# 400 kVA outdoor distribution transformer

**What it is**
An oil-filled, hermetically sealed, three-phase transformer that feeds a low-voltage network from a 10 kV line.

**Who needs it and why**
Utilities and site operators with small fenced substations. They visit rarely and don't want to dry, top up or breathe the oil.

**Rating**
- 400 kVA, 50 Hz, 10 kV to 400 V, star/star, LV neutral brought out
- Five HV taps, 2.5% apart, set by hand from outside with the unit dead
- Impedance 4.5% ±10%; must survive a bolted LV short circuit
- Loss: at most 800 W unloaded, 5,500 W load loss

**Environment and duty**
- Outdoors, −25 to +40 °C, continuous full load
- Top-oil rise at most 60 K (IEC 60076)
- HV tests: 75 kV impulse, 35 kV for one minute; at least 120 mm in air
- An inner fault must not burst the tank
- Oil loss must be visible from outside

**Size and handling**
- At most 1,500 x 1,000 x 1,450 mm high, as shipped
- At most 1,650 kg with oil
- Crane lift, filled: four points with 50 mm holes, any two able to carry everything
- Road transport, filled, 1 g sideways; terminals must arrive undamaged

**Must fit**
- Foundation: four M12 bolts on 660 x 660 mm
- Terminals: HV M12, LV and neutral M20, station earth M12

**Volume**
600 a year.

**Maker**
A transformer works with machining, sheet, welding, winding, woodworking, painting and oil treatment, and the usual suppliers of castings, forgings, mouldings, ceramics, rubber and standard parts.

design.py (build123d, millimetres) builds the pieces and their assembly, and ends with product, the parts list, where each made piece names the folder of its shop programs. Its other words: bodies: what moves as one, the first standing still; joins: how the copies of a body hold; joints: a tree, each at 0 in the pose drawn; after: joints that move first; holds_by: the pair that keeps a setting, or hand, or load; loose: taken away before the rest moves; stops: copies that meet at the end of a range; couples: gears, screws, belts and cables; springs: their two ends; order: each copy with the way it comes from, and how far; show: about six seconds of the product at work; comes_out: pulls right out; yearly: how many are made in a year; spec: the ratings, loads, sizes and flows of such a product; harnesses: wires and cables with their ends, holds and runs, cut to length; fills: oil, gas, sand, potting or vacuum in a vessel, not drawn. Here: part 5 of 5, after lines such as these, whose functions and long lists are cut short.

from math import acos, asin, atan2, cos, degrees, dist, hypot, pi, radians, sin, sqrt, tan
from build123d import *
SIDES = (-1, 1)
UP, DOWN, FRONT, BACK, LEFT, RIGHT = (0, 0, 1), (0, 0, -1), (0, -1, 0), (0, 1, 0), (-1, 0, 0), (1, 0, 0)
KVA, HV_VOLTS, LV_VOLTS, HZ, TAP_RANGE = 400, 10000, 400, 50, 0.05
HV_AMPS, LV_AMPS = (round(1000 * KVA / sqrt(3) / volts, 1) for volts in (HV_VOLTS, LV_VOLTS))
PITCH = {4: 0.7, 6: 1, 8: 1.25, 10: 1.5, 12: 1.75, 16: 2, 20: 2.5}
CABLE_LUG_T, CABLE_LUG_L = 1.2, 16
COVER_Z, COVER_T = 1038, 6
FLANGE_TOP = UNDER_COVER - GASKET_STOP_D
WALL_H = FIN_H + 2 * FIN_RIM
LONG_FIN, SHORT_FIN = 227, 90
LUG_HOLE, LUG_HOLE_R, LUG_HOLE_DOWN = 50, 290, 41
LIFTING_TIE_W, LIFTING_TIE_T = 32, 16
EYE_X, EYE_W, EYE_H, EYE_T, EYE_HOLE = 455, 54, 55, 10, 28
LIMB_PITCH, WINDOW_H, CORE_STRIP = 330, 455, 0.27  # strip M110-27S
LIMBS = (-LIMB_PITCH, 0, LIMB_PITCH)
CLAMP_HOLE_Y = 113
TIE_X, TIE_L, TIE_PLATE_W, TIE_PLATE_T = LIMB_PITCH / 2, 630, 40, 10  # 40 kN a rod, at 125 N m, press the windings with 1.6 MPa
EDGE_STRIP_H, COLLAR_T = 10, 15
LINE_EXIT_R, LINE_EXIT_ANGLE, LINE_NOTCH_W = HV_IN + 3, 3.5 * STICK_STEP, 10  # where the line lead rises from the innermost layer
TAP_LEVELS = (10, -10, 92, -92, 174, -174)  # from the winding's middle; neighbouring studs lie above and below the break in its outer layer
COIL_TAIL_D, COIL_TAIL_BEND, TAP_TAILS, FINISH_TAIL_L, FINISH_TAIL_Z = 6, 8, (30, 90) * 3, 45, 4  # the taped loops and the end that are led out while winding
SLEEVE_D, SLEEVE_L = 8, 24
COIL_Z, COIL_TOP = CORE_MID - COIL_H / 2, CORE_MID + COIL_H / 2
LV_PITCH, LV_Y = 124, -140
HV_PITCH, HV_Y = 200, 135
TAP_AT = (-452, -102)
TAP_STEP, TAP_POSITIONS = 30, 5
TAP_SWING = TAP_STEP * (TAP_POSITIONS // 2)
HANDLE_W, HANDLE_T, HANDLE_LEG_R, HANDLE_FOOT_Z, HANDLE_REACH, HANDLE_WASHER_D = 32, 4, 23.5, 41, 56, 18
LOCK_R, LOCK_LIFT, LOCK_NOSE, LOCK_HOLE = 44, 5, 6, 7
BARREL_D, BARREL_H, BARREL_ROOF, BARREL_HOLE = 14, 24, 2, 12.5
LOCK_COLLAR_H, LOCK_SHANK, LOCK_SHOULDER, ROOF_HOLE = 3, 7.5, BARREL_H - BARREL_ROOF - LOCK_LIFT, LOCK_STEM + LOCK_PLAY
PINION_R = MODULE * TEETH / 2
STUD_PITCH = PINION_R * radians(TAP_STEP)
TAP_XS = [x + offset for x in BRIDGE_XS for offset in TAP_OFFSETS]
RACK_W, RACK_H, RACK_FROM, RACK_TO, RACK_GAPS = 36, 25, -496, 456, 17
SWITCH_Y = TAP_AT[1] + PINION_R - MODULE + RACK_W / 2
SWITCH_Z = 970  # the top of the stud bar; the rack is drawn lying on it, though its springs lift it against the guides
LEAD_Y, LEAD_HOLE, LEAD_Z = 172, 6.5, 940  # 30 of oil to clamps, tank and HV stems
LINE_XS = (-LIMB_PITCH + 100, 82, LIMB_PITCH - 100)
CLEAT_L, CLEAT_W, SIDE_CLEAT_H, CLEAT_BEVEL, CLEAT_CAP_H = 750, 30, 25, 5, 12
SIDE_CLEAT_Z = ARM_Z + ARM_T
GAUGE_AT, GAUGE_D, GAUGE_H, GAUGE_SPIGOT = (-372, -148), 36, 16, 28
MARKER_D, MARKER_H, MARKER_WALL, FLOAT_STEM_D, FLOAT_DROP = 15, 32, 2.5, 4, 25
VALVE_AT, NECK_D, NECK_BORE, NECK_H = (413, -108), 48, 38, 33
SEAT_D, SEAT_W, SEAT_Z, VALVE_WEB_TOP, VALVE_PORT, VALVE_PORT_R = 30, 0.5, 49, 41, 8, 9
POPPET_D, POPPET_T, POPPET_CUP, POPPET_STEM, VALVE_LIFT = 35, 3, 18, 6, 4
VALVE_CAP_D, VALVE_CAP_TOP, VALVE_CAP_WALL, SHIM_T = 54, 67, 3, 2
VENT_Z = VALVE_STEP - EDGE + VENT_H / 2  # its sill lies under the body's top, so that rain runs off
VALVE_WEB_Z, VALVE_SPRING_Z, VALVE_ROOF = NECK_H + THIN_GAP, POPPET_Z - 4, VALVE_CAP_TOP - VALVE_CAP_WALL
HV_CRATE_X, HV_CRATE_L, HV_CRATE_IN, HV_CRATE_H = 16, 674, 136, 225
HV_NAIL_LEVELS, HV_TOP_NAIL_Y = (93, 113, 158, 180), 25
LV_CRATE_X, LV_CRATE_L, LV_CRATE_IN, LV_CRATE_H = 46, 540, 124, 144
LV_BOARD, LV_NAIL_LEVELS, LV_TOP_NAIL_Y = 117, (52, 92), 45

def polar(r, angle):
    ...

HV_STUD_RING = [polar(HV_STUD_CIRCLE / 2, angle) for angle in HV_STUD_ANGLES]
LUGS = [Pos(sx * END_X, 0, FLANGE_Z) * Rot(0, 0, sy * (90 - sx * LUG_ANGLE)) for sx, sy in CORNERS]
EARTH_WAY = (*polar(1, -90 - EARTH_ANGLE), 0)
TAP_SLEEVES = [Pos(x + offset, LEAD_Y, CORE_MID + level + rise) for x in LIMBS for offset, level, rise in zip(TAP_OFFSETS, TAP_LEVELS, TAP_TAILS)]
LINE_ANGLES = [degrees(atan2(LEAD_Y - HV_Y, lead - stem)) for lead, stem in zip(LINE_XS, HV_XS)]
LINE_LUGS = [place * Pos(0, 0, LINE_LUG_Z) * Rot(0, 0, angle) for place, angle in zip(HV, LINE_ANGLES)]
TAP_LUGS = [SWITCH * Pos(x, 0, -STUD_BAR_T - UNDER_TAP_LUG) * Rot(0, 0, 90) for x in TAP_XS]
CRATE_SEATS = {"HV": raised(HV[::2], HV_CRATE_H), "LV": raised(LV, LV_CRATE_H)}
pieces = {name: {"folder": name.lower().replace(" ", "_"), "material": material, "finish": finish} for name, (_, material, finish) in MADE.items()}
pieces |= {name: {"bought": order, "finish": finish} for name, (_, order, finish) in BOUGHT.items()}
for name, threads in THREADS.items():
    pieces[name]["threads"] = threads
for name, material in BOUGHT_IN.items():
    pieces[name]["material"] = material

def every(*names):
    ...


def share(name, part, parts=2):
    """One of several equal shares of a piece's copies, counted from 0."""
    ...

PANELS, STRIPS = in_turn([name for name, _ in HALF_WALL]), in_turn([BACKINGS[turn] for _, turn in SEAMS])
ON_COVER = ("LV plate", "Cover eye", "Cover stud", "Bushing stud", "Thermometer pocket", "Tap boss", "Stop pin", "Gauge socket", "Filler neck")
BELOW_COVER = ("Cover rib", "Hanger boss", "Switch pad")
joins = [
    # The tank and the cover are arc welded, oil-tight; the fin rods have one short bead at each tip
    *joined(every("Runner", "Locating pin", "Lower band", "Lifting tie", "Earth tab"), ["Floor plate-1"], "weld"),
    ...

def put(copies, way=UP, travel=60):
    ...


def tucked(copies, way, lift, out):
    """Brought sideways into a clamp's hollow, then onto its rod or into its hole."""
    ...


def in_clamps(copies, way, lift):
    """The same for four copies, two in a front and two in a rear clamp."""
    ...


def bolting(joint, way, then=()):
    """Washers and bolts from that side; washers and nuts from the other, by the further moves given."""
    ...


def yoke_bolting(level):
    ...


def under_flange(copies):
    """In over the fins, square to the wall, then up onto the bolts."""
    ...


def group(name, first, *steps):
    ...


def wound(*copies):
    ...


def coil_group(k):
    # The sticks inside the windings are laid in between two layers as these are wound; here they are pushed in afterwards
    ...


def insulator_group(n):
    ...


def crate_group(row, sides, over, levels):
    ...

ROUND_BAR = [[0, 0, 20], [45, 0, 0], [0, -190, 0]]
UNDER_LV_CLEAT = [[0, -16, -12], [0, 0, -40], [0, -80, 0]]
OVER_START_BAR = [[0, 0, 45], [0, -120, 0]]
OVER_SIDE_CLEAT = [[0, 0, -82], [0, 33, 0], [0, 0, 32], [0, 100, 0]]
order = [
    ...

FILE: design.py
    group("tank", "Floor plate-1", put(every("Runner"), DOWN), put(every("Right skid foot", "Left skid foot"), DOWN, 110), put(every("Locating pin")),
          put("Lower band-1"), put("Drain socket-1", FRONT), put("Earth boss-1", EARTH_WAY), put("Earth tab-1", FRONT),
          put(every("Gusset")), put(every("Band rib")),
          *[put(panel, UP, WALL_H + 10) for panel in PANELS], put(STRIPS, UP, WALL_H), put("@rim"),
          *[{"put": every("Lifting tie")[k::2], "path": [[-s * 2 * LIFTING_TIE_W, 0, 0], [0, 0, FLANGE_TOP]]} for k, s in enumerate(SIDES)],
          put(every("Fin rod")[::2], FRONT, 120), put(every("Fin rod")[1::2], BACK, 120),
          put(["Right fin stay-1", "Left fin stay-1"], FRONT, LONG_FIN), put(["Right fin stay-2", "Left fin stay-2"], BACK, LONG_FIN), put("Plate holder-1", FRONT)),

    group("switch", "Stud bar-1", put(every("Tap stud")), put(every("Tap washer"), DOWN), put(share("Tap nut", 0), DOWN),
          put(every("Tap lug"), DOWN), put(every("Tap conical washer"), DOWN), put(share("Tap nut", 1), DOWN),
          put(every("Contact bridge")), put(every("Contact spring")), put("Rack-1"), put(every("Rack guide"))),
    group("handle", "Tap handle-1", put("Lock barrel-1"), put("Lock spring-1", DOWN), put("Lock pin-1", DOWN), put("Lock knob-1")),
    group("shaft", "Tap shaft-1", put("O-ring-2", DOWN, 100), put("O-ring-1", DOWN, 100)),
    *[insulator_group(n) for n in (1, 2, 3)],
    *[group(f"HV stem {n}", f"HV stem-{n}", put(f"Stem collar-{n}", UP, 140), put(f"HV stem cushion-{n}", UP, 130)) for n in (1, 2, 3)],
    *[group(f"LV stem {n}", f"LV stem-{n}", put(f"LV stem cushion-{n}", UP, 210)) for n in (1, 2, 3, 4)],
    group("welded cover", "Cover-1", *[put(every(name), UP, 70) for name in ON_COVER], *[put(every(name), DOWN) for name in BELOW_COVER]),
    group("cover", "@welded cover",
          put(every("HV gasket")), *[put(f"@insulator {n}", UP, 120) for n in (1, 2, 3)],
          *[{"put": every(name)[k::4], "path": [[0, 0, 18], [x / 2, y / 2, 0], [0, 0, 130]]} for name in ("Bushing washer", "Bushing nut") for k, (x, y) in enumerate(HV_STUD_RING)],
          *[put(f"@HV stem {n}", DOWN, 300) for n in (1, 2, 3)], put(every("HV stem seal"), UP, 90), put(every("HV cap"), UP, 90),
          *[put(copies, UP, 80) for copies in (share("HV conical washer", 1, 3), share("HV nut", 2, 5), share("HV nut", 3, 5), share("HV washer", 0), share("HV washer", 1),
                                               share("HV conical washer", 2, 3), share("HV nut", 4, 5))],
          put(every("Tail disc"), DOWN), put(share("HV nut", 0, 5), DOWN),
          put(every("LV gasket")), put(every("LV insulator")), put(every("LV cushion"), DOWN), put(every("LV inner insulator"), DOWN),
          *[put(f"@LV stem {n}", DOWN, 220) for n in (1, 2, 3, 4)], put(every("LV stem seal"), UP, 110), put(every("LV cap"), UP, 110),
          *[put(copies, UP, 100) for copies in (every("LV nut"), share("LV terminal nut", 0), share("LV washer", 0), share("LV washer", 1),
                                                every("LV conical washer"), share("LV terminal nut", 1))],
          put(every("LV flexible"), DOWN), *bolting("Palm", FRONT),
          put("@switch", DOWN, 90), put(every("Guide washer"), DOWN), put(every("Guide bolt"), DOWN, 80),
          put("Dial-1"), put(every("Dial screw")), put("@shaft", UP, 120), put("Pinion-1", DOWN, 70), put("Cross pin-1", LEFT),
          put("@handle"), put("Handle washer-1"), put("Handle bolt-1"),
          put("Gauge seal-1"), put("Gauge marker-1"), put("Float-1", DOWN), put("Gauge glass-1", UP, 70),
          put(every("Hanger rod"), DOWN), put(share("Hanger nut", 0), DOWN), put(share("Hanger washer", 0), DOWN)),

    *[coil_group(k) for k in range(3)],
    *[group(f"clamp {k + 1}", f"Yoke clamp-{k + 1}", put(share("Tie plate", k, 4), way), put(share("Clamp rib", k, 4), way)) for k, way in enumerate((FRONT, BACK) * 2)],
    # Limbs and yokes go in whole; the core is stacked lying down, and its top yoke laced in sheet by sheet over the coils
    # The top yoke's studs are only snug until the tie rods have pressed the dried coils; then they are tightened, and its bands wound
    group("active part", "Bottom yoke-1",
          put("Clamp liner-1", FRONT), put("@clamp 1", FRONT), put(share("Clamp spacer", 0), BACK), put("Clamp liner-2", BACK), put("@clamp 2", BACK),
          *yoke_bolting(0), wound(*share("Yoke band", 0)),
          *[put(every(name), DOWN) for name in ("Yoke block", "Foot pad", "Core foot")], *in_clamps(every("Foot washer"), UP, 5), *in_clamps(every("Foot bolt"), UP, 30),
          put(every("Outer limb", "Middle limb"), UP, 180), put(share("Yoke packing", 0)), *[put(f"@coil {n}", UP, 680) for n in (1, 2, 3)],
          put(every("Phase barrier"), FRONT, 260), put(every("Limb wedge"), UP, 600), put(share("Yoke packing", 1)), put("Top yoke-1", UP, 180),
          put("Clamp liner-3", UP, 140), put("@clamp 3", UP, 140), put(share("Clamp spacer", 1), BACK), put("Clamp liner-4", BACK), put("@clamp 4", BACK),
          *yoke_bolting(1), put(every("Tie rod"), UP, 720),
          *[step for name in ("Tie washer", "Tie nut") for k, way in enumerate((DOWN, UP)) for step in in_clamps(share(name, k), way, 30)],
          wound(*share("Yoke band", 1)), put("Core strap-1"), *bolting("Strap", UP),
          put(every("End stay")), put(share("Stay washer", 0)), put(every("Stay bolt")), *in_clamps(share("Stay washer", 1), DOWN, 20), *in_clamps(every("Stay nut"), DOWN, 20),
          put(every("LV cleat"), FRONT, 120), *bolting("LV cleat", UP, UNDER_LV_CLEAT), put("Neutral bar-1", FRONT), put("Neutral riser-1", FRONT), *bolting("Neutral", DOWN),
          *[{"put": [link], "path": [[-s * TIE_X, 0, 0], [0, -60, 0]]} for link, s in zip(every("Outer link"), SIDES)],
          *[{"put": copies, "path": [[0, back, 0], *OVER_START_BAR]} for copies, back in ((share("Lap washer", 0), 5), (every("Lap bolt"), 32))],
          put("Middle link-1", FRONT), put(share("Lap washer", 1), FRONT), put(every("Lap nut"), FRONT),
          put(every("Cleat arm"), BACK), *bolting("Arm", UP), put("Side cleat-1", BACK), *bolting("Side cleat", UP), put(every("Insulating washer")), put("Top cleat-1"),
          put("@cover", UP, 140), *[step for name in ("Hanger washer", "Hanger nut") for step in in_clamps(share(name, 1), DOWN, 32)],
          *bolting("Flex", FRONT, then=ROUND_BAR),
          tucked(["Cleat cap-1"], UP, 5, BACK), tucked(share("Top cleat washer", 0), DOWN, 5, BACK), {"put": every("Top cleat bolt"), "path": OVER_SIDE_CLEAT},
          tucked(share("Top cleat washer", 1), UP, 25, BACK), tucked(every("Top cleat nut"), UP, 25, BACK),
          *[tucked(copies, DOWN, 27, BACK) for copies in (every("Line lug"), share("HV conical washer", 0, 3))], tucked(share("HV nut", 1, 5), DOWN, 20, BACK)),

    group("valve", "Valve poppet-1", put("Valve seal-1", DOWN), put("Valve body-1", DOWN), put("Valve spring-1"), put("Valve shim-1"), put("Valve cap-1")),
    crate_group("HV", ("HV crate upper side", "HV crate lower side"), (), HV_NAIL_LEVELS),
    crate_group("LV", ("LV crate side",), ("LV crate batten-1",), LV_NAIL_LEVELS),

    # With the cover set down on four loose blocks, 110 above the flange, the end stays are pushed out to the lifting ties and tightened
    # The active part is dried before it goes in, and the tank filled under vacuum before the valve goes on; neither is a step here
    {"put": ["@tank"]}, put("Drain seal-1", FRONT), put("Drain plug-1", FRONT),
    put("Earth washer-1", EARTH_WAY), put("Earth washer-2", EARTH_WAY), put("Earth bolt-1", EARTH_WAY),
    put("Cover gasket-1"), put("@active part", UP, 960), put("Bonding strap-1", RIGHT, 180),
    put(share("Cover washer", 0)), put(every("Cover bolt")), *under_flange(share("Cover washer", 1)), *under_flange(every("Cover nut")),
    put("Neck seal-1"), put("@valve"), put(every("Cover stud nut")), put("Pocket washer-1"), put("Pocket bolt-1"),
    put("Rating plate-1", FRONT), put(every("Rivet"), FRONT), {"put": ["Tamper seal-1"], "in_place": "tied"},
    put("@HV crate", UP, 260), put("@LV crate", UP, 180), put(every("HV crate washer", "LV crate washer")), put(every("HV transit nut", "LV transit nut")),
]


# ---------------------------------------------------------------- leads
# Supply: 10 kV, 23.1 A, 50 Hz on the three HV stems, through the fuses of the station's switchgear. Each phase runs from its stem through
# the line lead, the eight inner layers and the top of the outer one, a tap lead, the bridge, the next tap lead and the rest of that layer to the star leads.
# Output: 400 V, 577 A on the LV stems, by copper bars and flexibles.
# A tap lead is crimped to its lug and screwed to the switch on the bench; once the cover is on, it is laid in the top cleat, and its bare end
# goes down through the side cleat into the sleeve on its tap loop, which is crimped and taped. A line lead is wound in with the first turn, and gets its lug above the side cleat.

LEAD = "10 mm2 brown"  # bare stranded copper in a crepe paper sleeve
LEAD_CORNER, OVER_CLAMP_L, TO_STUD_L, LEAD_SLACK = 8, 177, 142, 2  # what a rounded corner saves; free lengths
LINE_RUN_Z, STAR_LEAD_Z = COIL_TOP + 17, COIL_Z + COLLAR_T + FINISH_TAIL_Z - FINISH_TAIL_L + COIL_TAIL_D  # over the end ring, and under it; 40 from the clamps
SIDE_HOLD_Z = SIDE_CLEAT_Z + SIDE_CLEAT_H / 2
PHASES = "CBA"


def in_side_cleat(x):
    return {"by": "Side cleat-1", "at": [x, LEAD_Y, SIDE_HOLD_Z], "along": UP}


def tap_lead(n):
    (k, tap), x = divmod(n, len(TAP_LEVELS)), TAP_XS[n]
    sleeve, net = (TAP_SLEEVES[n] * Pos(0, 0, SLEEVE_L / 2)).position, f"{PHASES[k]}{tap + 2}"
    coil = {"on": f"Tap sleeve-{n + 1}", "by": "solder", "at": tuple(sleeve), "out": UP}
    to_cleat = round(hypot(x - sleeve.X, SIDE_HOLD_Z - sleeve.Z) + LEAD_SLACK)
    mouth = (TAP_LUGS[n] * Pos(6 + CABLE_LUG_L, 0, CABLE_LUG_T / 2)).position
    stud = {"on": f"Tap lug-{n + 1}", "by": "solder", "at": tuple(mouth), "out": BACK}
    return {"name": f"Tap lead {net}", "after": "@cover", "ends": {"coil": coil, "stud": stud},
            "holds": {"side": in_side_cleat(x), "top": {"by": "Top cleat-1", "at": [x, CLAMP_HOLE_Y, LEAD_Z], "along": FRONT}},
            "runs": [{"via": ["coil", to_cleat, "side", OVER_CLAMP_L, [x, LEAD_Y, LEAD_Z], "top",
                              TO_STUD_L, [x, CLAMP_HOLE_Y / 2, LEAD_Z], "stud"], "dressed": True}],
            "wires": [[net, "coil.1", "stud.1", LEAD, HV_AMPS]]}


def line_lead(k):
    """Up from the innermost layer through collar and end ring, back over that ring, and up through the side cleat."""
    x, mouth = LINE_XS[k], (LINE_LUGS[k] * Pos(12 + CABLE_LUG_L, 0, CABLE_LUG_T / 2)).position
    dx, y = polar(LINE_EXIT_R, LINE_EXIT_ANGLE if x > LIMBS[k] else 180 - LINE_EXIT_ANGLE)
    start, bends = [LIMBS[k] + dx, y, COIL_TOP - COLLAR_T], [[LIMBS[k] + dx, y, LINE_RUN_Z], [x, LEAD_Y, LINE_RUN_Z]]
    coil = {"on": f"HV winding-{k + 1}", "by": "lead", "at": start, "out": UP}
    lug = {"on": f"Line lug-{k + 1}", "by": "solder", "at": tuple(mouth), "out": (*polar(1, LINE_ANGLES[k]), 0)}
    to_cleat = round(SIDE_HOLD_Z - start[2] + dist(*bends) - 2 * LEAD_CORNER)
    to_lug = round(mouth.Z - SIDE_HOLD_Z + hypot(x - mouth.X, LEAD_Y - mouth.Y) - LEAD_CORNER)
    return {"name": f"Line lead {PHASES[k]}", "after": f"Line lug-{k + 1}", "ends": {"coil": coil, "lug": lug}, "holds": {"side": in_side_cleat(x)},
            "runs": [{"via": ["coil", to_cleat, *bends, "side", to_lug, [x, LEAD_Y, mouth.Z], "lug"], "dressed": True}],
            "wires": [[PHASES[k], "lug.1", "coil.1", LEAD, HV_AMPS]]}


def star_lead(k):
    """From an outer winding's finish tail to the middle one's."""
    ends = {name: {"on": f"HV winding-{coil + 1}", "by": "solder", "at": [LIMBS[coil] + way * COIL_TAIL_D / 2, LEAD_Y, STAR_LEAD_Z], "out": (way, 0, 0)}
            for name, coil, way in (("outer", k, 1 - k), ("middle", 1, k - 1))}
    return {"name": f"Star lead {PHASES[k]}", "after": "Top cleat-1", "ends": ends,
            "runs": [{"via": ["outer", LIMB_PITCH - COIL_TAIL_D + LEAD_SLACK, "middle"], "dressed": True}],
            "wires": [["Star", "outer.1", "middle.1", LEAD, HV_AMPS]]}


CRATE_LIFT = 420
TRANSIT_NUTS = {f"{row} transit {k + 1}": (f"{row} transit nut-{k + 1}", seat, PITCH[d]) for row, d in (("HV", 12), ("LV", 20)) for k, seat in enumerate(CRATE_SEATS[row])}
NUTS_OFF = {name: 360 * 10 for name in TRANSIT_NUTS}
# The tank is sealed with the oil at 30 C, midway through its range. Filled to the neck, its fins bulge under the oil's head: once the valve
# is on, that much is bled off at the drain, which leaves them flat. Of the 25 litres (8%) by which the oil swells, they then take half each
# way, at 0.07 bar and 155 MPa, and spring back; they yield at 20 litres
OIL_POURED, OIL_BLED = 314, 7
CORE_WATTS, LOAD_WATTS = 680, 4830  # 18 m2 of fin shed them with the top oil 57 K over the air
RELIEF_BAR = 0.33  # reached only by an inner fault: it leaves the fins swollen, and the valve keeps the tank from bursting
# It is lifted by all four lugs, of which two may come to bear the whole weight; the two eyes lift only cover and active part
SLING_PULL, EYE_PULL = 7200, 4500
LOCK_AT = (TAP_AT[0] - LOCK_R, TAP_AT[1])
LOCK_Z = COVER_Z + HANDLE_FOOT_Z + HANDLE_T

product = {
    "name": "Sealed oil-filled distribution transformer 400 kVA, 10/0.4 kV",
    "yearly": 600,
    "pieces": pieces,
    "bodies": {
        "tank": ["Floor plate-1"],
        "tap drive": every("Tap shaft", "O-ring", "Pinion", "Cross pin", "Tap handle", "Handle washer", "Handle bolt", "Lock barrel", "Lock spring"),
        "lock pin": every("Lock pin", "Lock knob"),
        "rack": every("Rack", "Contact bridge", "Contact spring"),
        "float": every("Gauge marker", "Float"),
        "poppet": every("Valve poppet", "Valve seal"),
        **{name: [copy] for name, (copy, _, _) in TRANSIT_NUTS.items()},
        "HV crate": every(*[name for name in pieces if name.startswith("HV crate")]),
        "LV crate": every(*[name for name in pieces if name.startswith("LV crate")]),
    },
    "joins": joins,
    "joints": [
        {"name": "lock", "type": "slide", "on": "tap drive", "moves": "lock pin", "at": [*LOCK_AT, LOCK_Z], "axis": UP, "range": [0, LOCK_LIFT]},
        {"name": "tap", "type": "hinge", "on": "tank", "moves": "tap drive", "at": [*TAP_AT, COVER_Z], "axis": UP, "range": [-TAP_SWING, TAP_SWING],
         "after": {"lock": LOCK_LIFT}, "holds_by": ["Lock pin-1", "Dial-1"]},
        {"name": "rack", "type": "slide", "on": "tank", "moves": "rack", "at": [0, SWITCH_Y, SWITCH_Z + RACK_H / 2], "axis": LEFT,
         "range": [s * PINION_R * radians(TAP_SWING) for s in SIDES]},
        {"name": "oil level", "type": "slide", "on": "tank", "moves": "float", "at": [*GAUGE_AT, COVER_Z], "axis": UP, "range": [-FLOAT_DROP, 0], "holds_by": "load"},
        {"name": "relief", "type": "slide", "on": "tank", "moves": "poppet", "at": [*VALVE_AT, COVER_Z + SEAT_Z], "axis": UP, "range": [0, VALVE_LIFT], "holds_by": "load"},
        *[{"name": name, "type": "screw", "on": "tank", "moves": name, "at": tuple(seat.position), "axis": UP, "pitch": pitch, "range": [0, NUTS_OFF[name]], "comes_out": True}
          for name, (_, seat, pitch) in TRANSIT_NUTS.items()],
        {"name": "HV crate", "type": "slide", "on": "tank", "moves": "HV crate", "at": [0, HV_Y, COVER_Z + HV_CRATE_H], "axis": UP, "range": [0, CRATE_LIFT],
         "after": NUTS_OFF, "loose": True},
        {"name": "LV crate", "type": "slide", "on": "tank", "moves": "LV crate", "at": [0, LV_Y, COVER_Z + LV_CRATE_H], "axis": UP, "range": [0, CRATE_LIFT],
         "after": NUTS_OFF, "loose": True},
    ],
    "couples": [{"follows": "rack", "drive": "tap", "ratio": radians(PINION_R), "between": ["Rack-1", "Pinion-1"]}],
    "stops": [
        {"joint": "tap", "at": -TAP_SWING, "between": ["Tap handle-1", "Stop pin-1"]},
        {"joint": "tap", "at": TAP_SWING, "between": ["Tap handle-1", "Stop pin-2"]},
        {"joint": "lock", "at": 0, "between": ["Lock knob-1", "Lock barrel-1"]},
        {"joint": "lock", "at": LOCK_LIFT, "between": ["Lock pin-1", "Lock barrel-1"]},
        {"joint": "oil level", "at": 0, "between": ["Float-1", "Gauge socket-1"]},
        {"joint": "oil level", "at": -FLOAT_DROP, "between": ["Gauge marker-1", "Gauge socket-1"]},
        {"joint": "relief", "at": 0, "between": ["Valve seal-1", "Valve body-1"]},
        {"joint": "relief", "at": VALVE_LIFT, "between": ["Valve poppet-1", "Valve cap-1"]},
    ],
    "springs": [
        {"copy": "Lock spring-1", "from": ["lock pin", [*LOCK_AT, LOCK_Z + LOCK_COLLAR_H]], "to": ["tap drive", [*LOCK_AT, LOCK_Z + BARREL_H - BARREL_ROOF]]},
        {"copy": "Valve spring-1", "from": ["poppet", [*VALVE_AT, COVER_Z + VALVE_SPRING_Z]], "to": ["tank", [*VALVE_AT, COVER_Z + VALVE_ROOF]]},
    ],
    "fills": [{"in": "Floor plate-1", "of": "mineral oil", "litres": OIL_POURED - OIL_BLED}],
    "harnesses": [*map(tap_lead, range(len(TAP_XS))), *map(line_lead, range(3)), *map(star_lead, (0, 2))],
    "order": order,
    "show": [
        {"move": NUTS_OFF, "seconds": 0.8},
        {"move": {"HV crate": CRATE_LIFT, "LV crate": CRATE_LIFT}, "seconds": 1.2},
        {"move": {"lock": LOCK_LIFT}, "seconds": 0.4},
        {"move": {"tap": TAP_SWING}, "seconds": 0.8},
        {"move": {"tap": -TAP_SWING}, "seconds": 1.4},
        {"move": {"lock": 0}, "seconds": 0.4},
        {"move": {"relief": VALVE_LIFT, "oil level": -FLOAT_DROP}, "seconds": 0.8},
        {"move": {"relief": 0, "oil level": 0}, "seconds": 0.8},
    ],
    "spec": {
        "size": [1330, 890, 1280],
        "grams": 1360000,
        "kva": KVA, "volts": HV_VOLTS, "secondary_volts": LV_VOLTS, "amps": HV_AMPS, "secondary_amps": LV_AMPS, "hz": HZ,
        "ka": 12.8, "bil_kv": 75, "watts_lost": CORE_WATTS + LOAD_WATTS, "cooling": "ONAN",  # the short-circuit current is the LV side's
        "work": [{"drive": "tap", "by": "hand", "out": "rack", "travel": (TAP_POSITIONS - 1) * STUD_PITCH, "newtons": 60}],
        "flows": [{"of": "mineral oil", "bar": RELIEF_BAR, "in": [*VALVE_AT, COVER_Z + NECK_H / 2], "bore": VALVE_LIFT - 1, "open": {"relief": VALVE_LIFT}, "shut": {"relief": 0},
                   "out": [VALVE_AT[0], VALVE_AT[1] + (VALVE_CAP_D - VALVE_CAP_WALL) / 2, COVER_Z + VENT_Z]}],
        "loads": [{"in": "Floor plate-1", "bar": RELIEF_BAR},
                  {"on": "Lifting lug-1", "newtons": SLING_PULL, "way": UP, "at": tuple((LUGS[0] * Pos(LUG_HOLE_R, 0, LUG_HOLE / 2 - LUG_HOLE_DOWN)).position)},
                  {"on": "Cover eye-1", "newtons": EYE_PULL, "way": UP, "at": [-EYE_X, 0, COVER_Z + EYE_H - (EYE_W - EYE_HOLE) / 2]}],
        # The HV bushings are for 12 kV, and share the hole, studs and stem of those for 24 kV
        "mates": [["Cover-1", "tank hole 24/250", [0, HV_Y, COVER_Z], UP], ["LV plate-1", "tank hole 1/630", [0, LV_Y, COVER_Z], UP],
                  ["HV insulator-2", "bushing 24/250"], ["LV insulator-2", "bushing 1/630"], ["HV stem-2", "stud M12"], ["Earth boss-1", "M12"]],
    },
}
